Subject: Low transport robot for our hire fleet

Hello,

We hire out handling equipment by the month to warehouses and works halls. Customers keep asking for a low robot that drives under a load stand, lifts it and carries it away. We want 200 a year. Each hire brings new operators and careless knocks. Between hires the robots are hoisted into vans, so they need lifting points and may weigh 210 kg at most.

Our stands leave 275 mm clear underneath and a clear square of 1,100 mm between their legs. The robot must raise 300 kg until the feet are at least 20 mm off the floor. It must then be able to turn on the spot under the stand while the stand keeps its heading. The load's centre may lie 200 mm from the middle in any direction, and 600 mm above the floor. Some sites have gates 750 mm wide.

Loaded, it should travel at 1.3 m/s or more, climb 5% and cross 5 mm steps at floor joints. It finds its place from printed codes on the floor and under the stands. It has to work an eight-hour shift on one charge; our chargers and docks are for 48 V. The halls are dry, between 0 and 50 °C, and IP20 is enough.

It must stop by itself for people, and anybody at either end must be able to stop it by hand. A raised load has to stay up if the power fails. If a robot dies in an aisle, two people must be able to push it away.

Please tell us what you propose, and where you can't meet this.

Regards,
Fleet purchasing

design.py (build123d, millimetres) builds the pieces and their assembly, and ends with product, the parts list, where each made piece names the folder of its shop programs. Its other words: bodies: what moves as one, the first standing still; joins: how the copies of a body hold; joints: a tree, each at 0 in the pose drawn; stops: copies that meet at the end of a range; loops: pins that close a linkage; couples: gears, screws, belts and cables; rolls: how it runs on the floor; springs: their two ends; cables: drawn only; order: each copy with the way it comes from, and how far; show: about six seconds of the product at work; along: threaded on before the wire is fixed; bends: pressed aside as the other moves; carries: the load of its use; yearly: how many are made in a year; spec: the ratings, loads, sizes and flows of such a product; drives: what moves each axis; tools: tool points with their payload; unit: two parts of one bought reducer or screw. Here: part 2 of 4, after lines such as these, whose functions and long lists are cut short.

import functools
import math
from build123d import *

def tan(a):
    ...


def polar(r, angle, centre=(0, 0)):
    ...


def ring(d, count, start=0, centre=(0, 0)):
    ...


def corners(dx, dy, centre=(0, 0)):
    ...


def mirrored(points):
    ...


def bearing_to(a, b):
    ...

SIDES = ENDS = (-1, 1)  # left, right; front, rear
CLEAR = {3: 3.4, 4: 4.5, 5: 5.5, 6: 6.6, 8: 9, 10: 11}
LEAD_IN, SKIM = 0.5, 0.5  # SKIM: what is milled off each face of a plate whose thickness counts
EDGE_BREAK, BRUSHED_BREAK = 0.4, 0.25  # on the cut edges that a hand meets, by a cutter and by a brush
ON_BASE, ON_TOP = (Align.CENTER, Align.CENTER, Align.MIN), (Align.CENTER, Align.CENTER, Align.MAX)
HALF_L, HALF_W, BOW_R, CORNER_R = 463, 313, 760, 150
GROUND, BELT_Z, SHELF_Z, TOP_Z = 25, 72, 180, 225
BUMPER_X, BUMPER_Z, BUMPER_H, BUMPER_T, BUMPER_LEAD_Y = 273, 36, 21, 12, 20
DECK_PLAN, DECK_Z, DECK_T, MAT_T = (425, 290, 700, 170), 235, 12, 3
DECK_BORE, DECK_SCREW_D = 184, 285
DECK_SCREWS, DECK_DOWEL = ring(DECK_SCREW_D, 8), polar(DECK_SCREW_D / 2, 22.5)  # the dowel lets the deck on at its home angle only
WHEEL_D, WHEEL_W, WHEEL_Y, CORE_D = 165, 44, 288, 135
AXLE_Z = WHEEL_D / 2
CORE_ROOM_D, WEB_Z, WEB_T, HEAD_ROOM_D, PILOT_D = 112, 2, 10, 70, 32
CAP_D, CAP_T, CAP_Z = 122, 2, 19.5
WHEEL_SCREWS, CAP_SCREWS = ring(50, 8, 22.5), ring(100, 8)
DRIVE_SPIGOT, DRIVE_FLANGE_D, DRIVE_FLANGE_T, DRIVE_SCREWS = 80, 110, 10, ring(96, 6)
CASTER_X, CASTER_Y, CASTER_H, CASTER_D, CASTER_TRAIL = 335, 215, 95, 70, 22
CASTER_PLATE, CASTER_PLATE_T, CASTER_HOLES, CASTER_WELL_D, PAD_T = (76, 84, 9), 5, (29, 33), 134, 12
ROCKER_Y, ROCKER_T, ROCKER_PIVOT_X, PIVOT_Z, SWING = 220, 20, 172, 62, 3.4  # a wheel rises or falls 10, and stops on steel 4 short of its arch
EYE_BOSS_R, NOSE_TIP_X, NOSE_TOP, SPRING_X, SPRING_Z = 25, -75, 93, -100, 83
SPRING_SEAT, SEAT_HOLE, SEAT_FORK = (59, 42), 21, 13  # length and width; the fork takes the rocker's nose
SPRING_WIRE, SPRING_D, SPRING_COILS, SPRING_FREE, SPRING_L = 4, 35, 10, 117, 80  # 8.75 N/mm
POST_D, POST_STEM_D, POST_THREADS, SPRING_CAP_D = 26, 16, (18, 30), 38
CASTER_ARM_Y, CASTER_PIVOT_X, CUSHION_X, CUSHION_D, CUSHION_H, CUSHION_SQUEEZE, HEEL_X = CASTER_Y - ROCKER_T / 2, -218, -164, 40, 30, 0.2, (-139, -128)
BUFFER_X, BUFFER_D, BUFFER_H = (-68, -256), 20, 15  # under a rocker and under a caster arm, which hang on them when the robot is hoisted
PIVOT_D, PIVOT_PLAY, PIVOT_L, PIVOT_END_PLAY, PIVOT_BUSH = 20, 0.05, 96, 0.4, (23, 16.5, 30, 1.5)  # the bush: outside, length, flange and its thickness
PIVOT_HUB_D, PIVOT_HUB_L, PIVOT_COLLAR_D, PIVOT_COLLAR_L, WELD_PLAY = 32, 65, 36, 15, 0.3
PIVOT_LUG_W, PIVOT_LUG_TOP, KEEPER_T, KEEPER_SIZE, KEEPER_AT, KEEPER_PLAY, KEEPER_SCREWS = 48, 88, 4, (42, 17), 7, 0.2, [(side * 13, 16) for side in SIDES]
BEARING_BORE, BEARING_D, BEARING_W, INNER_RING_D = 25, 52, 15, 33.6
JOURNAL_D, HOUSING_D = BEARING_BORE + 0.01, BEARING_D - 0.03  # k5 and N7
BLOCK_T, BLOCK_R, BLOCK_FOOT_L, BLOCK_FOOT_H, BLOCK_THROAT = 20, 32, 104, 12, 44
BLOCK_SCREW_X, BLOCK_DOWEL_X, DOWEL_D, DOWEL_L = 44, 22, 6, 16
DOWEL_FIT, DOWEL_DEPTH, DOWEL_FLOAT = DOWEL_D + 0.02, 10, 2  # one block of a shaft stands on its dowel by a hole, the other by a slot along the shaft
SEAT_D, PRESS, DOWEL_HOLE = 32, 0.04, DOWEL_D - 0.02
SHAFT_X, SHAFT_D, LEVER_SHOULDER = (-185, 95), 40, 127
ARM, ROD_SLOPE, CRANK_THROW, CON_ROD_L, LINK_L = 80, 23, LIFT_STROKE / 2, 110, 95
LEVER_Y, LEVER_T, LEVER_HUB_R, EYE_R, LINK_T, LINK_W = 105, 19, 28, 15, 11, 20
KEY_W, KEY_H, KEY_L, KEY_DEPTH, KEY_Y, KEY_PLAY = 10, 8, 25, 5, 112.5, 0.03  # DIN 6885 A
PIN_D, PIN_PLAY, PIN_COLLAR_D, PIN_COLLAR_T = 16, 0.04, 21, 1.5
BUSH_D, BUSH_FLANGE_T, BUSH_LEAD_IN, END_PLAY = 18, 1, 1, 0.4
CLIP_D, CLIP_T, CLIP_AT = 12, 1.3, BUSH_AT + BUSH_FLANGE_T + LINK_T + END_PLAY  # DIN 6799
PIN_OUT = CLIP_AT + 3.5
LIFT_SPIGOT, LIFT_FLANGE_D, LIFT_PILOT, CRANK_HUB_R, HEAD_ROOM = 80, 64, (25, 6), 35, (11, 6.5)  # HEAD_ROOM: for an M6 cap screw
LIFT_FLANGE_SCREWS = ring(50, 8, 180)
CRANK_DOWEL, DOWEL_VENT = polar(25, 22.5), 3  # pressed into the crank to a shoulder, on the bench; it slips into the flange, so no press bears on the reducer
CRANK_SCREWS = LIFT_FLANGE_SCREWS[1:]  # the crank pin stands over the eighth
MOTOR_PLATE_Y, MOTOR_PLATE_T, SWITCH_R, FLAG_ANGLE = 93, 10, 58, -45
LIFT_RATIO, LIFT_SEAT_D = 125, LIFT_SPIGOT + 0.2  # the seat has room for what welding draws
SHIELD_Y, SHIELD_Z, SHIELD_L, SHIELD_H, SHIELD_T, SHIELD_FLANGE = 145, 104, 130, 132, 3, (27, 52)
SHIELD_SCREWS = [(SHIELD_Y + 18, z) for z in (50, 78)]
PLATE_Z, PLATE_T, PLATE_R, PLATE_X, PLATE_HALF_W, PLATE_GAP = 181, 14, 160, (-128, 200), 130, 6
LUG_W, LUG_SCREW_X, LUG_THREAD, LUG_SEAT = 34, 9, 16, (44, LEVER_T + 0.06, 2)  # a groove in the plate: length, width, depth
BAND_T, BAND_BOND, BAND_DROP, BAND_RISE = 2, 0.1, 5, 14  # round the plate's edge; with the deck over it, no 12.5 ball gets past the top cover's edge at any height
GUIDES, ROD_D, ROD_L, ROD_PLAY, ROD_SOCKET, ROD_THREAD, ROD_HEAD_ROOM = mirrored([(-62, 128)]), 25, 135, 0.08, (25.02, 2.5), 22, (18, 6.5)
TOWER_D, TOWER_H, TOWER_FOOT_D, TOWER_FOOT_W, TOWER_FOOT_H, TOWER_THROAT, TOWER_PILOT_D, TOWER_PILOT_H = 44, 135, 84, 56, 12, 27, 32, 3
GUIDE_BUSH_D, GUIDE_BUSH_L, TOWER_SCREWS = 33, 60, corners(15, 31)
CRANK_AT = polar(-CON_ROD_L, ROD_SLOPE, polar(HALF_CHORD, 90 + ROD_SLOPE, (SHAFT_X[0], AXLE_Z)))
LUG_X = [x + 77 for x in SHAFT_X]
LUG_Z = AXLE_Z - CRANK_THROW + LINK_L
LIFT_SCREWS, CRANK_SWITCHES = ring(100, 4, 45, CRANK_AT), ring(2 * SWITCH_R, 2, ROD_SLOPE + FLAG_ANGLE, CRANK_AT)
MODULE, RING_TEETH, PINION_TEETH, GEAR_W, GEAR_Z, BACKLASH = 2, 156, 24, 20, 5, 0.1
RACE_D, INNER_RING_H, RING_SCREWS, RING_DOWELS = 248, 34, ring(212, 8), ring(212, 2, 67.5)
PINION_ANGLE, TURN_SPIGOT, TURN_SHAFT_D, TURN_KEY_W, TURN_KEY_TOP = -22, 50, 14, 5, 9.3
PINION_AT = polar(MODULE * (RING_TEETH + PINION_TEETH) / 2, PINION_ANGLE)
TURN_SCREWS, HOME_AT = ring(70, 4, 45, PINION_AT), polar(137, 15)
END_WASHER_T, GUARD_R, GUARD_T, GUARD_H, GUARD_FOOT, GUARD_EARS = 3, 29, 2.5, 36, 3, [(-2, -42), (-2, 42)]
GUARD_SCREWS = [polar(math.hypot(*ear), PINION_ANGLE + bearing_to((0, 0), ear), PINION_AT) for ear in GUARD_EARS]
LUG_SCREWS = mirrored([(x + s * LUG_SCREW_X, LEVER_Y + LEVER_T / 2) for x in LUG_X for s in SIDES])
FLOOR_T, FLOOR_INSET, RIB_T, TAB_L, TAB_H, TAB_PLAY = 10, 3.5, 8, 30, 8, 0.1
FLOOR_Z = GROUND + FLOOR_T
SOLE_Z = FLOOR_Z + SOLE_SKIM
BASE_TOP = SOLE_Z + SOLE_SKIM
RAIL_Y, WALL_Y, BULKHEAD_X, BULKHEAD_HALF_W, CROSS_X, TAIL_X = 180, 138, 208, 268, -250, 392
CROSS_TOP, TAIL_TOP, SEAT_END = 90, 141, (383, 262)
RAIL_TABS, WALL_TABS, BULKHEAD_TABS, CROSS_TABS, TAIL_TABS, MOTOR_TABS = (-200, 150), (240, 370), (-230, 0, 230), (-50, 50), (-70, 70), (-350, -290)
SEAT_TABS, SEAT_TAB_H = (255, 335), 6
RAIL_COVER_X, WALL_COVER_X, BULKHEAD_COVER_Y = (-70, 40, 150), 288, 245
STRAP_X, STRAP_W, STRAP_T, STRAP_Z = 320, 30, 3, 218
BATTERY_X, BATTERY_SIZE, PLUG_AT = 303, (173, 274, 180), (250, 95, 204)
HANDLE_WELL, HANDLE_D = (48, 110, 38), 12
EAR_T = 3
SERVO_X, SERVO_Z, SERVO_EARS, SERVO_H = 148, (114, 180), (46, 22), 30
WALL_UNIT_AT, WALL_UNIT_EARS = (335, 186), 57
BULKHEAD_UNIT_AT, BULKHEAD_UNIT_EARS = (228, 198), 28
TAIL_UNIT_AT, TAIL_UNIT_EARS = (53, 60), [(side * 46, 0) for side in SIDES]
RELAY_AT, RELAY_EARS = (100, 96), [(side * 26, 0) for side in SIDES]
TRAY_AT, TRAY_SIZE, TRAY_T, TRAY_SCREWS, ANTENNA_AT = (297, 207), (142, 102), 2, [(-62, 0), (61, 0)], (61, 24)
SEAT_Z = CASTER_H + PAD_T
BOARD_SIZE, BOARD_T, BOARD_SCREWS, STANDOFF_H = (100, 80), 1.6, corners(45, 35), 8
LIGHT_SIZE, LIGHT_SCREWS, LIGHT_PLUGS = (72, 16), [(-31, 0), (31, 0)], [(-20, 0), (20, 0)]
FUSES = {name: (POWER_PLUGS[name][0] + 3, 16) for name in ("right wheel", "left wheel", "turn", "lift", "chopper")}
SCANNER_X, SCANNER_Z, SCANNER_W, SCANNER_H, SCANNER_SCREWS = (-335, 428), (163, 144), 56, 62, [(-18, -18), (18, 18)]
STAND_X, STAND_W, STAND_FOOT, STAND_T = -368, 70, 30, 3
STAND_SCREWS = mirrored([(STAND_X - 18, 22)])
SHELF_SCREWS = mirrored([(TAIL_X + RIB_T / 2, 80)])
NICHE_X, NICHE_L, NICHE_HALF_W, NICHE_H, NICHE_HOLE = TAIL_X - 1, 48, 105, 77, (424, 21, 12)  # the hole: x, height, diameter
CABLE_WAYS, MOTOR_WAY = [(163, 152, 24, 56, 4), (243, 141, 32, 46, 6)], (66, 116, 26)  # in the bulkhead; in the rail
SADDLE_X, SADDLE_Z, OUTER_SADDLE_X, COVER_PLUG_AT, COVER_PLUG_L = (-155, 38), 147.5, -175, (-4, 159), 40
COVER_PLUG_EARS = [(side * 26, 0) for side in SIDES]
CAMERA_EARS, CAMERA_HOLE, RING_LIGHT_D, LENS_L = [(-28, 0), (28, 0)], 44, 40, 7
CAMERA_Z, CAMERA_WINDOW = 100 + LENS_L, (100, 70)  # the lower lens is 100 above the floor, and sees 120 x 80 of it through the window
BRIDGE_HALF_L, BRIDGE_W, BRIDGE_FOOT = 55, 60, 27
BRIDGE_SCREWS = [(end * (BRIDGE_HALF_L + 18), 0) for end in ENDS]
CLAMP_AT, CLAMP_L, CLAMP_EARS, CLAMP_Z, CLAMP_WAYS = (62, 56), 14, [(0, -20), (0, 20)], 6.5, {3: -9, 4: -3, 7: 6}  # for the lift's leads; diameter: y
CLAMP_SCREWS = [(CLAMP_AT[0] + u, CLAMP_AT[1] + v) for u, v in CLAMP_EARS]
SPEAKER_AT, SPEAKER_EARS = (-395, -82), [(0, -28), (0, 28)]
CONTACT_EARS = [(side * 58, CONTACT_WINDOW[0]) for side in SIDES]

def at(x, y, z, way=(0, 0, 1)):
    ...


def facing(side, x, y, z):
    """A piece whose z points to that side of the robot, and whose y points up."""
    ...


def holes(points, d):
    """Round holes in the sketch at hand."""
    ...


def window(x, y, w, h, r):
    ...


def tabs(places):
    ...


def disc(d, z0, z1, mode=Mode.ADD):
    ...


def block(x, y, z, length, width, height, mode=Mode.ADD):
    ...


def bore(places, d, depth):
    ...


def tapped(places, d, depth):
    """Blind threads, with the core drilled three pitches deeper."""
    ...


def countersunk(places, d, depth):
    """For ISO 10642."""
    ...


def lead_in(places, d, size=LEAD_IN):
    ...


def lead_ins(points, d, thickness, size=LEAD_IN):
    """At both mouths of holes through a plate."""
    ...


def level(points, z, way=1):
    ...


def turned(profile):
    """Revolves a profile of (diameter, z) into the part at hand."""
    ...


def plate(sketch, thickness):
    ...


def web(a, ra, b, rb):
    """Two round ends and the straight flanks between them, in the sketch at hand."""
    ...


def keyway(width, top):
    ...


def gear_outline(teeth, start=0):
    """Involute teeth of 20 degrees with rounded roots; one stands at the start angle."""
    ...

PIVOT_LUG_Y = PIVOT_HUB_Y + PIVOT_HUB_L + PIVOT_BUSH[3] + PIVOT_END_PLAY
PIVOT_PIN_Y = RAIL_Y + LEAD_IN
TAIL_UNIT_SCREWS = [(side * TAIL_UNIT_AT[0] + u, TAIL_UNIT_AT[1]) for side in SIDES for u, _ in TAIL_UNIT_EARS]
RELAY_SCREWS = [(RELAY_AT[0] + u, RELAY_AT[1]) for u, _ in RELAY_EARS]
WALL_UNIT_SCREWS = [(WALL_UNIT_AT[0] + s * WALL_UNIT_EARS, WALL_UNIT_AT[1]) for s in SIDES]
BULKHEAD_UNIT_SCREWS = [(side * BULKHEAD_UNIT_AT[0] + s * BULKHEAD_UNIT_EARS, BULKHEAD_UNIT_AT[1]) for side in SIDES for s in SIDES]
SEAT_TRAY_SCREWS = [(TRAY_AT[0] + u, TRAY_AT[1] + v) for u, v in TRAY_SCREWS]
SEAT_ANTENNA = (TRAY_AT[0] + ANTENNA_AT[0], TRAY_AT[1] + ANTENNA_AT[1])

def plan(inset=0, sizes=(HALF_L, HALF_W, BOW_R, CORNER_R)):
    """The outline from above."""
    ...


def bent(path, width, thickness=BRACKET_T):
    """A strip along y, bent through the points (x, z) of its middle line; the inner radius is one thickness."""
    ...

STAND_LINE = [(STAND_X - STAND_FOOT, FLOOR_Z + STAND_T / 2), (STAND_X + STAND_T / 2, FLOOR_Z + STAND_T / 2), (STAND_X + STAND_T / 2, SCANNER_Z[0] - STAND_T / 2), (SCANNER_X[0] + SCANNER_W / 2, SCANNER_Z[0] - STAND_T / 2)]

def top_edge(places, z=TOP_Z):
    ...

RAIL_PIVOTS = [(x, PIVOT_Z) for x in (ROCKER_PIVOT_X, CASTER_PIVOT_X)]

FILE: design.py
def make_bulkhead():
    with BuildPart() as p:
        with BuildSketch() as s:
            with Locations((0, (FLOOR_Z + TOP_Z) / 2)):
                Rectangle(2 * BULKHEAD_HALF_W, TOP_Z - FLOOR_Z)
            fillet(s.vertices().group_by(Axis.Y)[-1], 5)
            tabs(BULKHEAD_TABS)
            for side in SIDES:
                for y, *way in CABLE_WAYS:
                    window(side * y, *way)
            window(0, 135, 190, 110, 20)
            holes(BULKHEAD_UNIT_SCREWS, 4)
        extrude(amount=RIB_T)
        tapped(top_edge([side * BULKHEAD_COVER_Y for side in SIDES]), 4, 9)
    return p.part


def make_cross_member():
    with BuildSketch() as s:
        with Locations((0, (FLOOR_Z + CROSS_TOP) / 2)):
            Rectangle(2 * (RAIL_Y + RIB_T), CROSS_TOP - FLOOR_Z)
        tabs(CROSS_TABS)
        holes(SHIELD_SCREWS, 4)
    return plate(s.sketch, RIB_T)


def make_battery_wall():
    front, back = BULKHEAD_X + RIB_T, TAIL_X + RIB_T
    with BuildPart() as p:
        with BuildSketch():
            Polygon((front, FLOOR_Z), (back, FLOOR_Z), (back, TOP_Z), (front, TOP_Z), align=None)
            tabs(WALL_TABS[:1])
            window(PLUG_AT[0], TOP_Z, 46, 80, 6)  # battery leads
            with Locations((STRAP_X, TOP_Z)):
                Rectangle(STRAP_W + 2, 2 * (TOP_Z - STRAP_Z), mode=Mode.SUBTRACT)
            with Locations(*[(x, CASTER_H + PAD_T / 2) for x in SEAT_TABS]):
                Rectangle(TAB_L + 4 * TAB_PLAY, PAD_T + 2 * TAB_PLAY, mode=Mode.SUBTRACT)
            holes(WALL_UNIT_SCREWS, 4)
        extrude(amount=RIB_T)
        tapped(top_edge([WALL_COVER_X]) + top_edge([STRAP_X], STRAP_Z), 4, 9)
    return p.part


def make_tail_plate():
    with BuildPart() as p:
        with BuildSketch():
            with Locations((0, (FLOOR_Z + TAIL_TOP) / 2)):
                Rectangle(2 * WALL_Y, TAIL_TOP - FLOOR_Z)
            tabs(TAIL_TABS)
            holes(CONTACT_EARS + RELAY_SCREWS + TAIL_UNIT_SCREWS, 4)
        extrude(amount=RIB_T)
        tapped(top_edge([y for _, y in SHELF_SCREWS], TAIL_TOP), 4, 9)
    return p.part


def make_caster_seat():
    front, inner = BULKHEAD_X + RIB_T, WALL_Y + RIB_T
    with BuildSketch() as s:
        Polygon((front, inner), (SEAT_END[0], inner), SEAT_END, (front, SEAT_END[1]), align=None)
        fillet(s.vertices().sort_by_distance((*SEAT_END, 0))[0], 15)
        with Locations(*[(x, inner - SEAT_TAB_H / 2) for x in SEAT_TABS]):
            Rectangle(TAB_L, SEAT_TAB_H)
        holes(corners(*CASTER_HOLES, (CASTER_X, CASTER_Y)), 8)
        holes(SEAT_TRAY_SCREWS, 5)
        holes([SEAT_ANTENNA], 6)
    return plate(s.sketch, PAD_T)


def make_motor_plate():
    """It hooks over the cross member, and its heel stands on the front ledge."""
    top, back, ledge = CRANK_AT[1] + 48, CROSS_X + RIB_T + 2 * TAB_PLAY, FLOOR_Z + PAD_T
    heel = [(CROSS_X, CROSS_TOP + TAB_PLAY), (back, CROSS_TOP + TAB_PLAY), (back, ledge), (back + 24, ledge), (back + 24, ledge + 8), (back + 8, CROSS_TOP + 8)]
    with BuildPart() as p:
        with BuildSketch() as s:
            Polygon((CRANK_AT[0] - 68, FLOOR_Z), (CROSS_X, FLOOR_Z), *heel, (CROSS_X - 16, CROSS_TOP + 28), (CROSS_X - 16, top), (CRANK_AT[0] - 68, top), align=None)
            fillet(s.vertices().group_by(Axis.Y)[-1], 10)
            tabs(MOTOR_TABS)
            holes([CRANK_AT], LIFT_SEAT_D)
            holes(CRANK_SWITCHES, 8)  # M8 x 1
        extrude(amount=MOTOR_PLATE_T)
        countersunk(level(LIFT_SCREWS, 0, -1), 6, MOTOR_PLATE_T)
        lead_in([at(*CRANK_AT, MOTOR_PLATE_T)], LIFT_SEAT_D)
    return p.part


# ======================================================================== Suspension and wheels
ROCKER_EYE, CASTER_EYE = RAIL_PIVOTS
NOSE_Z = FLOOR_Z + BUFFER_H + (ROCKER_PIVOT_X - NOSE_TIP_X) * tan(SWING)
HEEL_Z = FLOOR_Z + (HEEL_X[1] - CASTER_PIVOT_X) * tan(SWING)


def make_rocker_arm():
    """It leads from its pivot to the wheel, and on to the spring"""
    with BuildPart() as p:
        with BuildSketch():
            Polygon((NOSE_TIP_X, NOSE_Z), (-40, NOSE_Z), (40, 47), (ROCKER_PIVOT_X, PIVOT_Z - EYE_BOSS_R), (ROCKER_PIVOT_X, PIVOT_Z + EYE_BOSS_R), (92, PIVOT_Z + EYE_BOSS_R), (40, 116),
                    (-40, 108), (NOSE_TIP_X, NOSE_TOP), align=None)
            with Locations(ROCKER_EYE):
                Circle(EYE_BOSS_R)
            with Locations((0, AXLE_Z)):
                Circle(DRIVE_FLANGE_D / 2)
                holes([(0, 0)], DRIVE_SPIGOT + 0.04)
                holes(DRIVE_SCREWS, 6)
            holes([ROCKER_EYE], PIVOT_HUB_D + WELD_PLAY)
        extrude(amount=ROCKER_T)
        lead_in([at(0, AXLE_Z, ROCKER_T), at(0, AXLE_Z, 0, (0, 0, -1))], DRIVE_SPIGOT + 0.04)
    return p.part


def make_spring_seat():
    fork = NOSE_TIP_X - SPRING_X
    with BuildSketch() as s:
        with Locations((fork + SEAT_FORK - SPRING_SEAT[0] / 2, 0)):
            RectangleRounded(*SPRING_SEAT, 4)
        with Locations((fork + SEAT_FORK, 0)):
            Rectangle(2 * SEAT_FORK, ROCKER_T + 2 * TAB_PLAY, mode=Mode.SUBTRACT)
        holes([(0, 0)], SEAT_HOLE)
    return plate(s.sketch, PAD_T)


POST_H = SPRING_Z + SPRING_L - FLOOR_Z
POST_STOP = SPRING_Z - FLOOR_Z + (ROCKER_PIVOT_X - SPRING_X + POST_D / 2) * tan(SWING)
POST_STEM = [(POST_STEM_D - 1, 0), (POST_STEM_D, LEAD_IN), (POST_STEM_D, POST_STOP), (POST_D, POST_STOP)]
POST_HEAD = [(POST_D - 2, POST_H), (POST_D, POST_H - 1)]


def make_spring_post():
    """Guides the spring; its shoulder is the rocker's hard stop, and the screw of its cap winds the spring down"""
    with BuildPart() as p:
        turned([(0, 0), *POST_STEM, *POST_HEAD[::-1], (0, POST_H)])
        tapped(level([(0, 0)], 0, -1), 8, POST_THREADS[0])
        tapped(level([(0, 0)], POST_H), 8, POST_THREADS[1])
    return p.part


def make_spring_cap():
    return sleeve(CLEAR[8], SPRING_CAP_D, KEEPER_T)


def make_rocker_spring():
    return sleeve(SPRING_D - 2 * SPRING_WIRE, SPRING_D, SPRING_L)


def make_caster_arm():
    """Its tail presses on a polyurethane spring, and its heel stops on the floor plate"""
    nose, rest, tail = -CASTER_X - 22, FLOOR_Z + BUFFER_H, FLOOR_Z + CUSHION_H - CUSHION_SQUEEZE
    with BuildPart() as p:
        with BuildSketch() as s:
            Polygon((nose, SEAT_Z), (-281, SEAT_Z), (-269, rest), (CASTER_PIVOT_X, rest), (CASTER_PIVOT_X, tail), (HEEL_X[0], tail), (HEEL_X[0], HEEL_Z), (HEEL_X[1], HEEL_Z), (HEEL_X[1], 84),
                    (-200, 100), (-272, 136), (-300, 136), (nose, SEAT_Z + 14), align=None)
            fillet([v for v in s.vertices() if v.Y > tail + 1], 5)
            with Locations(CASTER_EYE):
                Circle(EYE_BOSS_R)
            holes([CASTER_EYE], PIVOT_HUB_D + WELD_PLAY)
        extrude(amount=ROCKER_T)
    return p.part


def make_caster_pad():
    with BuildSketch() as s:
        RectangleRounded(*CASTER_PLATE)
        holes(corners(*CASTER_HOLES), 8)
    return plate(s.sketch, PAD_T)


HUB_SEAT_L = PIVOT_HUB_L - PIVOT_COLLAR_L
HUB_OUTSIDE = [(PIVOT_HUB_D - 1, 0), (PIVOT_HUB_D, LEAD_IN), (PIVOT_HUB_D, HUB_SEAT_L), (PIVOT_COLLAR_D, HUB_SEAT_L), (PIVOT_COLLAR_D, PIVOT_HUB_L)]


def make_pivot_hub():
    """Welded into an arm up to its collar, which lies outboard on a rocker and inboard on a caster arm"""
    with BuildPart() as p:
        turned([(PIVOT_BUSH[0], 0), *HUB_OUTSIDE, (PIVOT_BUSH[0], PIVOT_HUB_L)])
        lead_ins([(0, 0)], PIVOT_BUSH[0], PIVOT_HUB_L, BUSH_LEAD_IN)
    return p.part


LUG_EYE, LUG_KEEPER_SCREWS = (0, PIVOT_Z), [(u, PIVOT_Z + v) for u, v in KEEPER_SCREWS]


def make_pivot_lug():
    with BuildSketch() as s:
        with Locations((0, (FLOOR_Z + PIVOT_LUG_TOP) / 2)):
            Rectangle(PIVOT_LUG_W, PIVOT_LUG_TOP - FLOOR_Z)
        fillet(s.vertices().group_by(Axis.Y)[-1], 8)
        tabs([0])
        holes([LUG_EYE], PIVOT_D)
        holes(LUG_KEEPER_SCREWS, 5)
    return plate(s.sketch, PAD_T)


PIVOT_PIN_D, KEEPER_SLOT = PIVOT_D - PIVOT_PLAY, (PIVOT_LUG_Y + PAD_T + KEEPER_T / 2 - PIVOT_PIN_Y, KEEPER_T + 2 * KEEPER_PLAY)  # the slot: place and width


def make_pivot_pin():
    with BuildPart() as p:
        disc(PIVOT_PIN_D, 0, PIVOT_L)
        chamfer(p.edges().filter_by(GeomType.CIRCLE), 1)
        block(0, KEEPER_AT - KEEPER_PLAY + PIVOT_D / 2, KEEPER_SLOT[0] - KEEPER_SLOT[1] / 2, 2 * PIVOT_D, PIVOT_D, KEEPER_SLOT[1], Mode.SUBTRACT)
    return p.part


def make_pin_keeper():
    """Lies in the pin's slot, so that the pin neither turns nor walks"""
    with BuildSketch() as s:
        with Locations((0, KEEPER_AT + KEEPER_SIZE[1] / 2)):
            RectangleRounded(*KEEPER_SIZE, 3)
        holes(KEEPER_SCREWS, CLEAR[5])
    return plate(s.sketch, KEEPER_T)


def journal(way, shoulder):
    """The profile of a bearing journal, from its shoulder to the shaft's end."""
    tip = shoulder + BEARING_W
    return [(JOURNAL_D, way * shoulder), (JOURNAL_D, way * (tip - 1)), (JOURNAL_D - 2, way * tip)]


def stepped(half_a, half_b):
    """A whole profile from the profiles of its two ends."""
    return [(0, half_a[-1][1]), *half_a[::-1], *half_b, (0, half_b[-1][1])]


def block_outline():
    foot = SOLE_Z - AXLE_Z
    with BuildSketch() as s:
        Circle(BLOCK_R)
        with Locations((0, foot / 2)):
            Rectangle(2 * BLOCK_R, -foot)
        with Locations((0, foot + BLOCK_FOOT_H / 2)):
            Rectangle(BLOCK_FOOT_L, BLOCK_FOOT_H)
        fillet([v for v in s.vertices() if abs(abs(v.X) - BLOCK_R) < 0.01 and v.Y < -1], 5.4)
    return s.sketch


BLOCK_SOLE = [at(s * x, SOLE_Z - AXLE_Z, BLOCK_T / 2, (0, -1, 0)) for x in (BLOCK_SCREW_X, BLOCK_DOWEL_X) for s in SIDES]  # two screws, the dowel's slot, its hole


def dowel_slot(grow=0):
    with BuildSketch(Plane.XZ.offset(AXLE_Z - SOLE_Z)) as s:
        with Locations((-BLOCK_DOWEL_X, BLOCK_T / 2)):
            SlotCenterToCenter(DOWEL_FLOAT, DOWEL_FIT + 2 * grow, rotation=90)
    return s.sketch


def make_bearing_block():
    with BuildPart() as p:
        extrude(block_outline(), BLOCK_T)
        disc(HOUSING_D, 0, BEARING_W, Mode.SUBTRACT)
        disc(BLOCK_THROAT, 0, BLOCK_T, Mode.SUBTRACT)
        lead_in(level([(0, 0)], 0, -1), HOUSING_D)
        bore(BLOCK_SOLE[:2], CLEAR[8], BLOCK_FOOT_H)
        bore(BLOCK_SOLE[3:], DOWEL_FIT, DOWEL_DEPTH)
        bore(BLOCK_SOLE[3:], DOWEL_D - 0.2, DOWEL_DEPTH + 2)
        lead_in(BLOCK_SOLE[3:], DOWEL_FIT)
        extrude(dowel_slot(), -DOWEL_DEPTH, mode=Mode.SUBTRACT)
        extrude(dowel_slot(LEAD_IN), -LEAD_IN, taper=45, mode=Mode.SUBTRACT)
    return p.part


CORE_INSIDE = [(CORE_ROOM_D + 2, -WHEEL_W / 2), (CORE_ROOM_D, 1 - WHEEL_W / 2), (CORE_ROOM_D, WEB_Z), (PILOT_D + 1.04, WEB_Z), (PILOT_D + 0.04, WEB_Z + LEAD_IN), (PILOT_D + 0.04, WEB_Z + WEB_T)]
CORE_RIMS = [[(CORE_D - 2 * EDGE_BREAK, way * WHEEL_W / 2), (CORE_D, way * (WHEEL_W / 2 - EDGE_BREAK))] for way in SIDES]  # inner side, outer side
CORE_OUTSIDE = [(CAP_D + 1 + 2 * EDGE_BREAK, WHEEL_W / 2), (CAP_D + 1, WHEEL_W / 2 - EDGE_BREAK), (CAP_D + 1, CAP_Z), (HEAD_ROOM_D, CAP_Z), (HEAD_ROOM_D, WEB_Z + WEB_T)]


def make_wheel_core():
    with BuildPart() as p:
        turned([*CORE_RIMS[0], *CORE_RIMS[1][::-1], *CORE_OUTSIDE, *CORE_INSIDE[::-1]])
        bore(level(WHEEL_SCREWS, WEB_Z + WEB_T), CLEAR[6], WEB_T)
        tapped(level(CAP_SCREWS, CAP_Z), 4, 9)
    return p.part


def make_tyre():
    with BuildPart() as p:
        turned([*CORE_RIMS[0][::-1], (WHEEL_D, -WHEEL_W / 2), (WHEEL_D, WHEEL_W / 2), *CORE_RIMS[1]])
        fillet([e for e in p.edges().filter_by(GeomType.CIRCLE) if e.radius > CORE_D / 2 + 1], 3)
    return p.part


def make_hub_cap():
    with BuildSketch() as s:
        Circle(CAP_D / 2)
        holes(CAP_SCREWS, CLEAR[4])
    return plate(s.sketch, CAP_T)


# ======================================================================== Lift
LEVER_ENDS = [[(SHAFT_D, way * LEVER_Y), (SEAT_D + PRESS, way * LEVER_Y), (SEAT_D + PRESS, way * (LEVER_SHOULDER - LEAD_IN)), (SEAT_D - 1, way * LEVER_SHOULDER), *journal(way, LEVER_SHOULDER)] for way in SIDES]
LEVER_EYES = [(ARM, 0), polar(ARM, 90 + ROD_SLOPE)]
LEVER_KEY_TOP = SEAT_D / 2 - KEY_DEPTH + KEY_H + 0.3


def make_lever_shaft():
    with BuildPart() as p:
        turned(stepped(*LEVER_ENDS))
        with BuildSketch(Plane.YZ.offset(SEAT_D / 2 - KEY_DEPTH)):
            with Locations(*[(0, way * KEY_Y) for way in SIDES]):
                SlotOverall(KEY_L, KEY_W - KEY_PLAY, rotation=90)  # P9
        extrude(amount=SHAFT_D, mode=Mode.SUBTRACT)
    return p.part


def make_bell_crank():
    with BuildPart() as p:
        with BuildSketch():
            for eye in LEVER_EYES:
                web((0, 0), LEVER_HUB_R, eye, EYE_R)
            holes([(0, 0)], SEAT_D)
            keyway(KEY_W, LEVER_KEY_TOP)
            holes(LEVER_EYES, PIN_D)
        extrude(amount=LEVER_T)
        lead_ins([(0, 0)], SEAT_D, LEVER_T)
        lead_ins(LEVER_EYES, PIN_D, LEVER_T)
    return p.part


def make_crank():
    """Its long end is the flag that the two switches see. The screws' heads are sunk, as the connecting rod sweeps over them."""
    with BuildPart() as p:
        with BuildSketch():
            web((0, 0), CRANK_HUB_R, (-CRANK_THROW, 0), EYE_R + 3)
            with Locations(polar(-SWITCH_R / 2 - 2, FLAG_ANGLE)):
                RectangleRounded(SWITCH_R + 4, 12, 3, rotation=FLAG_ANGLE)
            holes([(0, 0)], LIFT_PILOT[0] + 0.04)
            holes([(-CRANK_THROW, 0)], PIN_D)
            holes(CRANK_SCREWS, CLEAR[6])
            holes([CRANK_DOWEL], DOWEL_VENT)
        extrude(amount=LEVER_T)
        bore([at(*CRANK_DOWEL, LEVER_T)], DOWEL_HOLE, DOWEL_L / 2)
        lead_in([at(0, 0, LEVER_T)], LIFT_PILOT[0] + 0.04)
        lead_in([at(*CRANK_DOWEL, LEVER_T)], DOWEL_HOLE)
        lead_ins([(-CRANK_THROW, 0)], PIN_D, LEVER_T)
        bore(level(CRANK_SCREWS, 0, -1), *HEAD_ROOM)
    return p.part


def link(length):
    eyes = [(0, 0), (length, 0)]
    with BuildPart() as p:
        with BuildSketch() as s:
            with Locations(*eyes):
                Circle(EYE_R)
            with Locations((length / 2, 0)):
                Rectangle(length, LINK_W)
            fillet([v for v in s.vertices() if abs(abs(v.Y) - LINK_W / 2) < 0.01], 15)
            holes(eyes, BUSH_D)
        extrude(amount=LINK_T)
        lead_ins(eyes, BUSH_D, LINK_T, BUSH_LEAD_IN)  # they clear the root of the bush's flange
    return p.part


def make_lift_link():
    return link(LINK_L)


def make_connecting_rod():
    return link(CON_ROD_L)


def make_tie_rod():
    return link(SHAFT_X[1] - SHAFT_X[0])


def pin_profile(way, steps):
    """Steps are (diameter, distance out from the lever's face). z = 0 is the lever's middle."""
    return [(d, way * (LEVER_T / 2 + z)) for d, z in steps]


PIN_SEAT_D, PIN_RUN_D, CLIP_END = PIN_D + PRESS, PIN_D - PIN_PLAY, CLIP_AT + CLIP_T + 0.05
PIN_JOURNAL = [(PIN_RUN_D, CLIP_AT), (CLIP_D, CLIP_AT), (CLIP_D, CLIP_END), (PIN_RUN_D, CLIP_END), (PIN_RUN_D, PIN_OUT - LEAD_IN), (PIN_RUN_D - 1, PIN_OUT)]
PIN_FRONT = pin_profile(1, [(PIN_COLLAR_D, 0), (PIN_COLLAR_D, PIN_COLLAR_T), (PIN_RUN_D, PIN_COLLAR_T), *PIN_JOURNAL])  # it is pressed in up to its collar
PIN_HEEL = pin_profile(-1, [(PIN_SEAT_D, -LEVER_T), (PIN_SEAT_D, -2 * LEAD_IN), (PIN_SEAT_D - 1, -LEAD_IN)])
PIN_BACK = pin_profile(-1, [(PIN_SEAT_D, -LEVER_T), (PIN_SEAT_D, -LEAD_IN), (PIN_RUN_D, 0), *PIN_JOURNAL])


def make_link_pin():
    with BuildPart() as p:
        turned(stepped(PIN_HEEL, PIN_FRONT))
    return p.part


def make_double_pin():
    with BuildPart() as p:
        turned(stepped(PIN_BACK, PIN_FRONT))
    return p.part


LUG_H = PLATE_Z + LUG_SEAT[2] - LUG_Z
LUG_SOLE = [at(s * LUG_SCREW_X, LUG_H, LEVER_T / 2, (0, 1, 0)) for s in SIDES]


def lug_outline():
    with BuildSketch() as s:
        Circle(LUG_W / 2)
        with Locations((0, LUG_H / 2)):
            Rectangle(LUG_W, LUG_H)
    return s.sketch


def make_lift_lug():
    with BuildPart() as p:
        extrude(lug_outline(), LEVER_T)
        chamfer(p.edges().group_by(Axis.Y)[-1].filter_by(Axis.X), LEAD_IN)
        disc(PIN_D, 0, LEVER_T, Mode.SUBTRACT)
        lead_ins([(0, 0)], PIN_D, LEVER_T)
        tapped(LUG_SOLE, 6, LUG_THREAD)
    return p.part


@functools.cache
def lift_outline(grow=0):
    with BuildSketch() as s:
        with Locations((sum(PLATE_X) / 2, 0)):
            RectangleRounded(PLATE_X[1] - PLATE_X[0] + 2 * grow, 2 * (PLATE_HALF_W + grow), 10 + grow)
        Circle(PLATE_R + grow)
        fillet([v for v in s.vertices() if abs(math.hypot(v.X, v.Y) - PLATE_R - grow) < 0.01], 20 - grow)
    return s.sketch


def lug_seats():
    with BuildSketch() as s:
        with Locations(*mirrored([(x, LEVER_Y + LEVER_T / 2) for x in LUG_X])):
            RectangleRounded(*LUG_SEAT[:2], 4.5)
    return s.sketch


def make_lift_plate():
    with BuildPart() as p:
        with BuildSketch():
            add(lift_outline())
            holes([(0, 0)], CAMERA_HOLE)
            holes([PINION_AT], TURN_SPIGOT + 0.04)
            holes(TURN_SCREWS, CLEAR[5])
            holes(LUG_SCREWS, CLEAR[6])
            holes(GUIDES, CLEAR[10])
            holes(RING_SCREWS + [HOME_AT], 8)
            holes(RING_DOWELS, DOWEL_HOLE)
            holes(CAMERA_EARS + GUARD_SCREWS + CLAMP_SCREWS, 4)
        extrude(amount=PLATE_T)
        extrude(lug_seats(), LUG_SEAT[2], dir=(0, 0, 1), mode=Mode.SUBTRACT)
        bore(level(GUIDES, 0, -1), *ROD_SOCKET)
        lead_in(level([PINION_AT], 0, -1), TURN_SPIGOT + 0.04)
        bore(level(LUG_SCREWS, PLATE_T), *HEAD_ROOM)
        bore(level(GUIDES, PLATE_T), *ROD_HEAD_ROOM)
    return p.part


def make_lift_band():
    with BuildSketch() as s:
        add(lift_outline(BAND_BOND + BAND_T))
        add(lift_outline(BAND_BOND), mode=Mode.SUBTRACT)
    return plate(s.sketch, BAND_DROP + PLATE_T + BAND_RISE)


TOWER_COLUMN = [(TOWER_D - 1, TOWER_H), (TOWER_D, TOWER_H - LEAD_IN), (TOWER_D, TOWER_FOOT_H + 2), (TOWER_D + 4, TOWER_FOOT_H), (TOWER_FOOT_D, TOWER_FOOT_H)]
TOWER_SOLE = [(TOWER_PILOT_D - 1, -TOWER_PILOT_H), (TOWER_PILOT_D, LEAD_IN - TOWER_PILOT_H), (TOWER_PILOT_D, 0), (TOWER_FOOT_D, 0)]
TOWER_INSIDE = [(GUIDE_BUSH_D + 2, TOWER_H), (GUIDE_BUSH_D - PRESS, TOWER_H - 1), (GUIDE_BUSH_D - PRESS, TOWER_H - GUIDE_BUSH_L), (TOWER_THROAT, TOWER_H - GUIDE_BUSH_L)]


def make_guide_tower():
    """The foot's two flats pass the bell crank and the wheel motor."""
    with BuildPart() as p:
        turned([(TOWER_THROAT, -TOWER_PILOT_H), *TOWER_SOLE, *TOWER_COLUMN[::-1], *TOWER_INSIDE])
        block(0, 0, -TOWER_PILOT_H, TOWER_FOOT_W, 2 * TOWER_FOOT_D, 2 * TOWER_H, Mode.INTERSECT)
        bore(level(TOWER_SCREWS, TOWER_FOOT_H), CLEAR[6], TOWER_FOOT_H)
    return p.part


def make_guide_rod():
    with BuildPart() as p:
        disc(ROD_D, 0, ROD_L)
        chamfer(p.edges().group_by(Axis.Z)[0], 1)
        chamfer(p.edges().group_by(Axis.Z)[-1], LEAD_IN)
        tapped([at(0, 0, ROD_L)], 10, ROD_THREAD)
    return p.part

def make_pinion_guard():
    """Keeps fingers out of the mesh when the deck is up. x points away from the ring; the wall bridges the reducer's screws."""
    ring_at, ring_r = (-math.hypot(*PINION_AT), 0), MODULE * (RING_TEETH + 2) / 2 + 2
    with BuildPart() as p:
        with BuildSketch(Plane.XY.offset(GUARD_FOOT + 0.5)):
            with Locations((-GUARD_R, 0)):
                SlotCenterToCenter(2 * GUARD_R, 2 * (GUARD_R + GUARD_T))
                SlotCenterToCenter(2 * GUARD_R, 2 * GUARD_R, mode=Mode.SUBTRACT)
            with Locations((-3 * GUARD_R, 0)):
                Rectangle(4 * GUARD_R, 4 * GUARD_R, mode=Mode.SUBTRACT)
            holes([ring_at], 2 * ring_r)
        extrude(amount=GUARD_H - GUARD_FOOT - 0.5)
        for x, y in GUARD_EARS:
            way = math.copysign(1, y)
            block(x, y - 3.5 * way, 0, 12, 19, GUARD_FOOT)
            block(x, way * (GUARD_R + 2), 0, 12, 4, 10)
        bore(level(GUARD_EARS, GUARD_FOOT), CLEAR[4], GUARD_FOOT)
    return p.part


SHIELD_LINE = [(-SHIELD_L, SHIELD_T / 2), (-SHIELD_T / 2, SHIELD_T / 2), (-SHIELD_T / 2, SHIELD_FLANGE[0])]
SHIELD_NOTCH = 2 * SHIELD_T + 2


def make_crank_guard():
    """Stands between the crank and the caster's well. Its y points down; the flange is screwed to the cross member."""
    with BuildPart() as p:
        add(bent(SHIELD_LINE, SHIELD_H, SHIELD_T))
        block(0, -SHIELD_FLANGE[1], 0, 2 * SHIELD_NOTCH, SHIELD_H, SHIELD_FLANGE[0], Mode.SUBTRACT)
        bore([at(0, SHIELD_Z - z, y - SHIELD_Y, (1, 0, 0)) for y, z in SHIELD_SCREWS], CLEAR[4], SHIELD_T)
    return p.part


def make_pinion():
    with BuildPart() as p:
        with BuildSketch():
            add(gear_outline(PINION_TEETH))
            holes([(0, 0)], TURN_SHAFT_D + 0.03)
            keyway(TURN_KEY_W, TURN_KEY_TOP)
        extrude(amount=GEAR_W)
        lead_ins([(0, 0)], TURN_SHAFT_D + 0.03, GEAR_W)
    return p.part


# ======================================================================== Carriers of the electrics
def make_scanner_stand():
    with BuildPart() as p:
        add(bent(STAND_LINE, STAND_W, STAND_T))
        bore(level(STAND_SCREWS, FLOOR_Z + STAND_T), CLEAR[5], STAND_T)
        bore(level([(SCANNER_X[0] + u, v) for u, v in SCANNER_SCREWS], SCANNER_Z[0]), CLEAR[4], STAND_T)
    return p.part


BRIDGE_HALF = [(BRIDGE_HALF_L + STAND_T / 2, CAMERA_Z - STAND_T / 2), (BRIDGE_HALF_L + STAND_T / 2, BASE_TOP + STAND_T / 2), (BRIDGE_HALF_L + BRIDGE_FOOT, BASE_TOP + STAND_T / 2)]
BRIDGE_LINE = [(-x, z) for x, z in BRIDGE_HALF[::-1]] + BRIDGE_HALF


def make_camera_bridge():
    """Holds the floor camera over its window."""
    with BuildPart() as p:
        add(bent(BRIDGE_LINE, BRIDGE_W, STAND_T))
        bore(level(BRIDGE_SCREWS, BASE_TOP + STAND_T), CLEAR[5], STAND_T)
        bore([at(0, 0, CAMERA_Z)], CAMERA_HOLE, STAND_T)
        bore(level(CAMERA_EARS, CAMERA_Z), 4, STAND_T)
    return p.part


NICHE_LINE = [(side * (NICHE_HALF_W - STAND_T / 2), z) for side, z in ((-1, NICHE_H), (-1, STAND_T / 2), (1, STAND_T / 2), (1, NICHE_H))]


def shelf_sole():
    with BuildSketch() as s:
        with Locations((NICHE_X + 50, 0)):
            Rectangle(100, 2 * (NICHE_HALF_W - 3 * STAND_T))
        add(plan(12), mode=Mode.INTERSECT)
    return s.sketch


SHELF_HOLES = SHELF_SCREWS + [(SCANNER_X[1] + u, v) for u, v in SCANNER_SCREWS]


def make_scanner_shelf():
    """Its two cheeks close the rear window off from the electrics."""
    with BuildPart() as p:
        add(Pos(NICHE_X + NICHE_L / 2, 0) * Rot(0, 0, 90) * bent(NICHE_LINE, NICHE_L, STAND_T))
        extrude(shelf_sole(), STAND_T, dir=(0, 0, 1))
        bore(level(SHELF_HOLES, STAND_T), CLEAR[4], STAND_T)
        bore([at(NICHE_HOLE[0], -NICHE_HALF_W, NICHE_HOLE[1], (0, -1, 0))], NICHE_HOLE[2], STAND_T)
    return p.part


def make_battery_strap():
    with BuildSketch() as s:
        RectangleRounded(STRAP_W, 2 * (WALL_Y + RIB_T + 3), 4)
        holes(mirrored([(0, WALL_Y + RIB_T / 2)]), CLEAR[4])
    return plate(s.sketch, STRAP_T)


def make_tray():
    with BuildSketch() as s:
        RectangleRounded(*TRAY_SIZE, 12)
        holes(TRAY_SCREWS, CLEAR[5])
        holes(mirrored([ANTENNA_AT]), CLEAR[6])
        holes(BOARD_SCREWS, 4.2)  # clinch standoffs
    return plate(s.sketch, TRAY_T)


def board(size, screws, pegs=()):
    with BuildSketch() as s:
        Rectangle(*size)
        holes(screws, 3.2)
        for peg in pegs:
            holes([peg], 2.4)
    return plate(s.sketch, BOARD_T)


def make_power_board():
    return board(BOARD_SIZE, BOARD_SCREWS, [FUSES["right wheel"], FUSES["left wheel"]])  # the large fuse holders have a peg


def make_controller_board():
    return board(BOARD_SIZE, BOARD_SCREWS)


def make_light_board():
    return board(LIGHT_SIZE, LIGHT_SCREWS)


# ======================================================================== Bought units
MOTOR_SCREWS, MOTOR_SPIGOT, MOTOR_FLANGE_T, MOTOR_SHAFT_D, MOTOR_SHAFT_L, HUB_D = ring(70, 4, 45), 50, 6, 14, 30, 24  # frame 60
WHEEL_MOTOR_L, LARGE_MOTOR_L, SMALL_MOTOR_L, BRAKE_L, WHEEL_BRAKE_L = 151, 143, 126, 30, 38
COLLAR_D, CLAMP_SEAT = 36, at(12, -4, 12, (0, -1, 0))


def servo_motor(length, socket_z, brake=BRAKE_L):
    """z = 0 is the flange; the brake and the encoder lie in the tail."""
    with BuildPart() as p:
        with BuildSketch():
            Rectangle(60, 60)
            Circle(39.5, mode=Mode.INTERSECT)
            holes(MOTOR_SCREWS, CLEAR[5])
        extrude(amount=-MOTOR_FLANGE_T)
        with BuildSketch(Plane.XY.offset(-MOTOR_FLANGE_T)):
            Rectangle(60, 60)
            for x, y in corners(30, 30):  # ways for the screws
                window(x, y, 21, 21, 5)
        extrude(amount=MOTOR_FLANGE_T + 18 - length)
        block(0, 0, 18 + brake - length, 62, 62, 1, Mode.SUBTRACT)  # the joint to the brake
        disc(50, 17 + brake - length, 20 + brake - length)
        disc(56, -length, 18 - length)
        disc(MOTOR_SPIGOT, 0, 3)
        block(0, 33, socket_z - 8, 16, 10, 16)  # keyed socket for power, brake and encoder
        with BuildPart(mode=Mode.SUBTRACT):
            turned([(d and d + 0.1, z + 0.1 * way) for (d, z), way in zip(rotor_profile(length, brake), (-1, -1, -1, -1, 1, 1, 0, 0))])
    return p.part


def rotor_profile(length, brake):
    return [(0, 10 - length), (10, 10 - length), (10, 26 + brake - length), (30, 26 + brake - length), (30, -18), (MOTOR_SHAFT_D, -18), (MOTOR_SHAFT_D, MOTOR_SHAFT_L), (0, MOTOR_SHAFT_L)]


def rotor(length, brake=BRAKE_L):
    with BuildPart() as p:
        turned(rotor_profile(length, brake))
        chamfer(p.edges().group_by(Axis.Z)[-1], LEAD_IN)
    return p.part


def reducer_input(reach):
    """The sun shaft with its clamping hub; z = 0 is the motor's flange."""
    with BuildPart() as p:
        disc(HUB_D, 6, reach)
        disc(COLLAR_D, 6, 18)
        disc(MOTOR_SHAFT_D, 0, MOTOR_SHAFT_L + 1, Mode.SUBTRACT)
        block(COLLAR_D / 2, 0, 0, COLLAR_D, 1, 26, Mode.SUBTRACT)
        bore([CLAMP_SEAT * Pos(0, 0, 15)], 7.5, 15)
        bore([CLAMP_SEAT], CLEAR[4], 4)
        bore([CLAMP_SEAT], 4, 22)
    return p.part


def motor_seat(place, reach):
    """The register, the threads, the room for the sun shaft and the way to its screw, in the reducer at hand."""
    mouth = place * Rot(180, 0, 0)
    bore([mouth], MOTOR_SPIGOT + 0.04, 4)
    bore([mouth], COLLAR_D + 2, 19)
    bore([place * CLAMP_SEAT * Pos(0, 0, 45)], 8, 45)
    bore([mouth], HUB_D + 0.1, reach + 0.1)
    bore([mouth * Pos(x, y) for x, y in MOTOR_SCREWS], 5, 12)


DRIVE_MOTOR, LIFT_MOTOR, TURN_MOTOR = Pos(0, 0, -22), Pos(0, 0, -105), Pos(0, 30, -70) * Rot(90, 0, 0)
SUN_REACH = 42


def make_drive_reducer():
    """z = 0 seats on the rocker. The wheel's two bearings and the lip seal lie in the nose."""
    with BuildPart() as p:
        turned([(0, -22), (DRIVE_SPIGOT - 2, -22), (DRIVE_SPIGOT, -21), (DRIVE_SPIGOT, 0), (DRIVE_FLANGE_D, 0), (DRIVE_FLANGE_D, DRIVE_FLANGE_T), (76, DRIVE_FLANGE_T), (76, 44), (64.1, 44), (64.1, 20), (0, 20)])
        bore(level(DRIVE_SCREWS, DRIVE_FLANGE_T), CLEAR[6], DRIVE_FLANGE_T)
        motor_seat(DRIVE_MOTOR, SUN_REACH)
    return p.part


DRIVE_FACE = WHEEL_Y + WEB_Z - ROCKER_Y - ROCKER_T


def make_drive_output():
    with BuildPart() as p:
        turned([(0, 20.1), (64, 20.1), (64, DRIVE_FACE), (PILOT_D, DRIVE_FACE), (PILOT_D, DRIVE_FACE + 4.5), (PILOT_D - 1, DRIVE_FACE + 5), (0, DRIVE_FACE + 5)])
        bore(level(WHEEL_SCREWS, DRIVE_FACE), 6, 13)
    return p.part


def make_lift_reducer():
    with BuildPart() as p:
        for z, height in ((-22, 22), (-105, 25)):
            with BuildSketch(Plane.XY.offset(z)):
                RectangleRounded(90, 90, 8)
            extrude(amount=height)
        disc(88, -80, -22)
        disc(LIFT_SPIGOT, 0, 8)
        disc(LIFT_FLANGE_D + 0.1, -8, 8, Mode.SUBTRACT)
        disc(50.1, -30, -8, Mode.SUBTRACT)
        disc(60.1, -63, -30, Mode.SUBTRACT)
        bore(level(ring(100, 4, 45), 0), 6, 14)
        motor_seat(LIFT_MOTOR, SUN_REACH)
    return p.part


CRANK_SEAT = LEVER_Y - MOTOR_PLATE_Y


def make_lift_output():
    pilot, tip, dowel = LIFT_PILOT[0], CRANK_SEAT + LIFT_PILOT[1], [at(CRANK_DOWEL[0], -CRANK_DOWEL[1], CRANK_SEAT)]
    with BuildPart() as p:
        turned([(0, -62.9), (60, -62.9), (60, -30.1), (50, -30.1), (50, -7.9), (LIFT_FLANGE_D, -7.9), (LIFT_FLANGE_D, CRANK_SEAT), (pilot, CRANK_SEAT), (pilot, tip - LEAD_IN), (pilot - 1, tip), (0, tip)])
        bore(level(LIFT_FLANGE_SCREWS, CRANK_SEAT), 6, 15)
        bore(dowel, DOWEL_FIT, DOWEL_DEPTH)
        lead_in(dowel, DOWEL_FIT)
    return p.part


def make_turn_reducer():
    """z = 0 seats under the lift plate; the motor lies along +y."""
    with BuildPart() as p:
        with BuildSketch():
            RectangleRounded(60, 60, 3)
        extrude(amount=-12)
        disc(58, -40, -12)
        block(0, 0, -100, 60, 60, 60)
        disc(TURN_SPIGOT, 0, 5)
        disc(20.1, -60, 5, Mode.SUBTRACT)
        disc(40.1, -45, -25, Mode.SUBTRACT)
        bore(level(ring(70, 4, 45), 0), 5, 12)
        motor_seat(TURN_MOTOR, SUN_REACH)
    return p.part


PINION_SEAT = PLATE_T + GEAR_Z


def make_turn_output():
    tip = PINION_SEAT + GEAR_W - 1
    with BuildPart() as p:
        turned([(0, -57.9), (20, -57.9), (20, -44.9), (40, -44.9), (40, -25.1), (20, -25.1), (20, PINION_SEAT), (TURN_SHAFT_D, PINION_SEAT), (TURN_SHAFT_D, tip - LEAD_IN), (TURN_SHAFT_D - 1, tip), (0, tip)])
        block(TURN_KEY_TOP - 2.8, 0, PINION_SEAT, 5, TURN_KEY_W - KEY_PLAY, 18)  # its key, DIN 6885 5 x 5
        bore([at(0, 0, tip)], 5, 14)
    return p.part


RING_TOP = DECK_Z - PLATE_Z - PLATE_T


def make_slewing_inner_ring():
    race = RACE_D - 0.1
    with BuildPart() as p:
        turned([(DECK_BORE, 0), (race, 0), (race, 15), (race + 8, 19), (race, 23), (race, INNER_RING_H), (DECK_BORE, INNER_RING_H)])
        bore(level(RING_SCREWS, INNER_RING_H), CLEAR[8], INNER_RING_H)
        bore(level(RING_SCREWS, INNER_RING_H), 15, 9)
        bore(level(RING_DOWELS[:1], 0, -1), DOWEL_FIT, DOWEL_DEPTH)
        with BuildSketch():  # the second dowel only clocks the ring
            with Locations(RING_DOWELS[1]):
                SlotCenterToCenter(DOWEL_FLOAT, DOWEL_FIT, rotation=bearing_to(*RING_DOWELS))
        extrude(amount=DOWEL_DEPTH, mode=Mode.SUBTRACT)
    return p.part


def make_slewing_outer_ring():
    with BuildPart() as p:
        extrude(Pos(0, 0, GEAR_Z) * gear_outline(RING_TEETH, PINION_ANGLE + 180 / RING_TEETH), GEAR_W, dir=(0, 0, 1))
        disc(302, GEAR_Z + GEAR_W, RING_TOP)
        with BuildPart(mode=Mode.SUBTRACT):
            turned([(0, 0), (RACE_D, 0), (RACE_D, 15), (RACE_D + 8, 19), (RACE_D, 23), (RACE_D, RING_TOP), (0, RING_TOP)])
        bore(level(DECK_SCREWS, RING_TOP), 8, 18)
        bore(level([DECK_DOWEL], RING_TOP), DOWEL_HOLE, DOWEL_L / 2)
        bore(level([HOME_AT], GEAR_Z, -1), 10, 4)  # the home switch's mark
    return p.part


def make_caster_plate():
    with BuildPart() as p:
        with BuildSketch(Plane.XY.offset(CASTER_H - CASTER_PLATE_T)):
            RectangleRounded(*CASTER_PLATE)
            holes(corners(*CASTER_HOLES), CLEAR[8])
        extrude(amount=CASTER_PLATE_T)
        turned([(0, 73), (28, 73), (28, 76), (20, 76), (20, 84), (62, 84), (62, 90), (0, 90)])  # swivel race and king pin
    return p.part


def make_caster_fork():
    axle = (CASTER_TRAIL, CASTER_D / 2)
    with BuildPart() as p:
        with BuildSketch(Plane.XZ):
            Polygon((-22, 80), (-22, 70), polar(12, 215, axle), polar(12, 0, axle), (34, 80), align=None)
            with Locations(axle):
                Circle(12)
        extrude(amount=25.5, both=True)
        block(0, 0, 0, 120, 44, 76.1, Mode.SUBTRACT)
        disc(66, 76.1, 83.95)
        disc(20.1, 70, 85, Mode.SUBTRACT)
        with Locations(facing(1, axle[0], 0, axle[1])):
            Cylinder(6, 52)
    return p.part


def make_caster_wheels():
    """Both wheels turn as one here"""
    half = [(20, 1), (CASTER_D - 4, 1), (CASTER_D, 3), (CASTER_D, 19), (CASTER_D - 4, 21), (52, 21), (50, 19), (26, 19), (24, 21.8), (12.1, 21.8)]
    with BuildPart() as p:
        turned([(d, -z) for d, z in half[::-1]] + half)
    return p.part


def make_buffer():
    with BuildPart() as p:
        disc(BUFFER_D, 0, BUFFER_H)
        disc(6, -9, 0)
    return p.part


def make_caster_spring():
    with BuildPart() as p:
        disc(CUSHION_D, 0, CUSHION_H)
        disc(8, -9, 0)
    return p.part


BOOT_L = 10


def make_bumper():
    """A rubber safety edge, taped to the skirt."""
    with BuildPart() as p:
        with BuildSketch(Plane.XY.offset(BUMPER_Z)):
            add(plan(-BUMPER_T))
            add(plan(-0.1), mode=Mode.SUBTRACT)
            split(bisect_by=Plane.YZ.offset(BUMPER_X))
        extrude(amount=BUMPER_H)
        fillet([e for e in p.edges().filter_by(GeomType.CIRCLE) if e.radius > BOW_R + 1], 7)
        with Locations(at(HALF_L + 2, -BUMPER_LEAD_Y, BUMPER_Z + BUMPER_H / 2, (1, 0, 0))):
            Cylinder(4, 2 + BOOT_L, align=ON_TOP)  # the moulded boot of its lead
    return p.part


def sleeve(inside, outside, height):
    with BuildPart() as p:
        disc(outside, 0, height)
        disc(inside, 0, height, Mode.SUBTRACT)
    return p.part


def flanged_bush(inside, outside, length, flange_d, flange_t):
    with BuildPart() as p:
        turned([(inside, 0), (flange_d, 0), (flange_d, flange_t), (outside, flange_t), (outside, length), (inside, length)])
    return p.part


def make_bush():
    return flanged_bush(PIN_D, BUSH_D, 12, 24, BUSH_FLANGE_T)


def make_pivot_bush():
    return flanged_bush(PIVOT_D, *PIVOT_BUSH)


def make_clip():
    with BuildSketch() as s:
        Circle(11.5)
        holes([(0, 0)], CLIP_D)
        keyway(10.2, 12)
    return plate(s.sketch, CLIP_T)


def make_key():
    with BuildSketch() as s:
        SlotOverall(KEY_L, KEY_W, rotation=90)
    return plate(s.sketch, KEY_H)


def make_battery():
    x, y, z = PLUG_AT[0] - BATTERY_X, PLUG_AT[1], PLUG_AT[2] - FLOOR_Z
    with BuildPart() as p:
        Box(*BATTERY_SIZE, align=ON_BASE)
        chamfer(p.edges().filter_by_position(Axis.Z, -1, BATTERY_SIZE[2] - 1), 6)
        block(x - 10, y + 5, z - 12, 76, 100, 40, Mode.SUBTRACT)  # the step that holds the socket
        block(x, y - 22.5, z - 12, 42, 45, 23)
        block(x, y - 6, z - 8, 36, 12, 16, Mode.SUBTRACT)
        block(0, 0, BATTERY_SIZE[2] - HANDLE_WELL[2], *HANDLE_WELL, Mode.SUBTRACT)
        with Locations(at(0, 0, BATTERY_SIZE[2] - 1 - HANDLE_D / 2, (0, 1, 0))):  # a bar handle over its centre of mass
            Cylinder(HANDLE_D / 2, HANDLE_WELL[1])
    return p.part


def make_battery_plug():
    with BuildPart() as p:
        block(0, 10, -8, 36 + PRESS, 44, 16)
        for y in (12, 18, 24):
            block(0, y, -8, 39, 3, 16)
    return p.part


def slab(length, width, height):
    with BuildPart() as p:
        block(0, 0, 0, length, width, height)
    return p.part


def cased(ears, length, width, height, sockets=(), fins=0):
    """An electronic unit on a base plate with ears; sockets are (x, y, z, length, width, height)."""
    reach = [max(abs(p[k]) for p in ears) + 5 for k in (0, 1)]
    with BuildPart() as p:
        with BuildSketch():
            RectangleRounded(max(2 * reach[0], length), max(2 * reach[1], width), 3)
            holes(ears, CLEAR[4])
        extrude(amount=EAR_T)
        with BuildSketch():
            RectangleRounded(length, width, 3)
        extrude(amount=height)
        for k in range(fins):
            block(0, (k - (fins - 1) / 2) * 8, height - 6, length, 4, 6, Mode.SUBTRACT)
        for socket in sockets:
            block(*socket)
    return p.part


def make_servo_drive():
    return cased(corners(*SERVO_EARS), 82, 62, SERVO_H, [(-43, 0, 9, 6, 24, 14), (-20, 0, SERVO_H, 20, 12, 5), (15, 0, SERVO_H, 14, 12, 5)])


def make_computer():
    return cased(corners(WALL_UNIT_EARS, 0)[::2], 102, 62, 42, [(s * 52, y, 12, 4, 14, 24) for s in SIDES for y in (-22, 22)], 8)


def make_converter():
    return cased(corners(WALL_UNIT_EARS, 0)[::2], 102, 56, 26, [(x, -30, 10, 16, 4, 12) for x in (0, -37)], 6)


def make_safety_controller():
    return cased(corners(BULKHEAD_UNIT_EARS, 0)[::2], 45, 50, 42, [(0, -27, z, 40, 6, 9) for z in (16, 30)])


def make_contactor():
    with BuildPart() as p:
        add(cased(corners(BULKHEAD_UNIT_EARS, 0)[::2], 40, 42, 8))
        disc(40, 8, 44)
        with Locations((-10, 0, 44), (10, 0, 44)):
            Cylinder(5, 8, align=ON_BASE)  # shrouded studs
    return p.part


def make_code_camera():
    with BuildPart() as p:
        add(cased(CAMERA_EARS, 44, 44, 34, [(0, 24, 18, 14, 6, 12)]))
        disc(RING_LIGHT_D, -4, 0)
        disc(18, -LENS_L, 0)
    return p.part


def make_brake_chopper():
    return cased(TAIL_UNIT_EARS, 80, 38, 26, [(42, 12, 6, 8, 12, 13)], 4)


def make_standby_battery():
    return cased(TAIL_UNIT_EARS, 80, 38, 30, [(-42, 12, 7, 8, 8, 12)])


def make_charge_relay():
    return cased(RELAY_EARS, 38, 30, 28)


def make_lead_clamp():
    """Its two halves as one piece"""
    with BuildPart() as p:
        add(cased(CLAMP_EARS, CLAMP_L, 28, 2 * CLAMP_Z))
        for d, y in CLAMP_WAYS.items():
            bore([at(CLAMP_L / 2, y, CLAMP_Z, (1, 0, 0))], d, CLAMP_L)
    return p.part


def make_cover_plug():
    """Both halves, mated, as one piece"""
    return cased(COVER_PLUG_EARS, COVER_PLUG_L, 23, 28)


def make_saddle():
    with BuildPart() as p:
        block(0, 0, 0, 10, 47, 29)
        block(0, 0, EAR_T, 10, 43, 24, Mode.SUBTRACT)
        block(0, 0, EAR_T, 10, 8.5, 26, Mode.SUBTRACT)  # the gate
        bore([at(0, 0, EAR_T)], CLEAR[4], EAR_T)
    return p.part


def grommet(w, h, r, wall):
    """Rubber that lines an opening in a wall; z = 0 is the wall's near face."""
    with BuildPart() as p:
        for grow, z0, z1, mode in ((2, -1.5, 0, Mode.ADD), (0, 0, wall, Mode.ADD), (2, wall, wall + 1.5, Mode.ADD), (-1.2, -1.5, wall + 1.5, Mode.SUBTRACT)):
            with BuildSketch(Plane.XY.offset(z0)):
                Circle(r + grow) if 2 * r == w else RectangleRounded(w + 2 * grow, h + 2 * grow, r + grow)
            extrude(amount=z1 - z0, mode=mode)
    return p.part


def round_grommet(d, wall):
    return grommet(d, d, d / 2, wall)


def make_speaker():
    with BuildPart() as p:
        add(cased(SPEAKER_EARS, 44, 44, 10))
        disc(30, 10, 22)
        disc(34, 0, 2, Mode.SUBTRACT)
    return p.part


CONTACT_REACH, CONTACT_PAD, CONTACT_PADS = 56, (34, 18, 7), [(side * 24, 0) for side in SIDES]
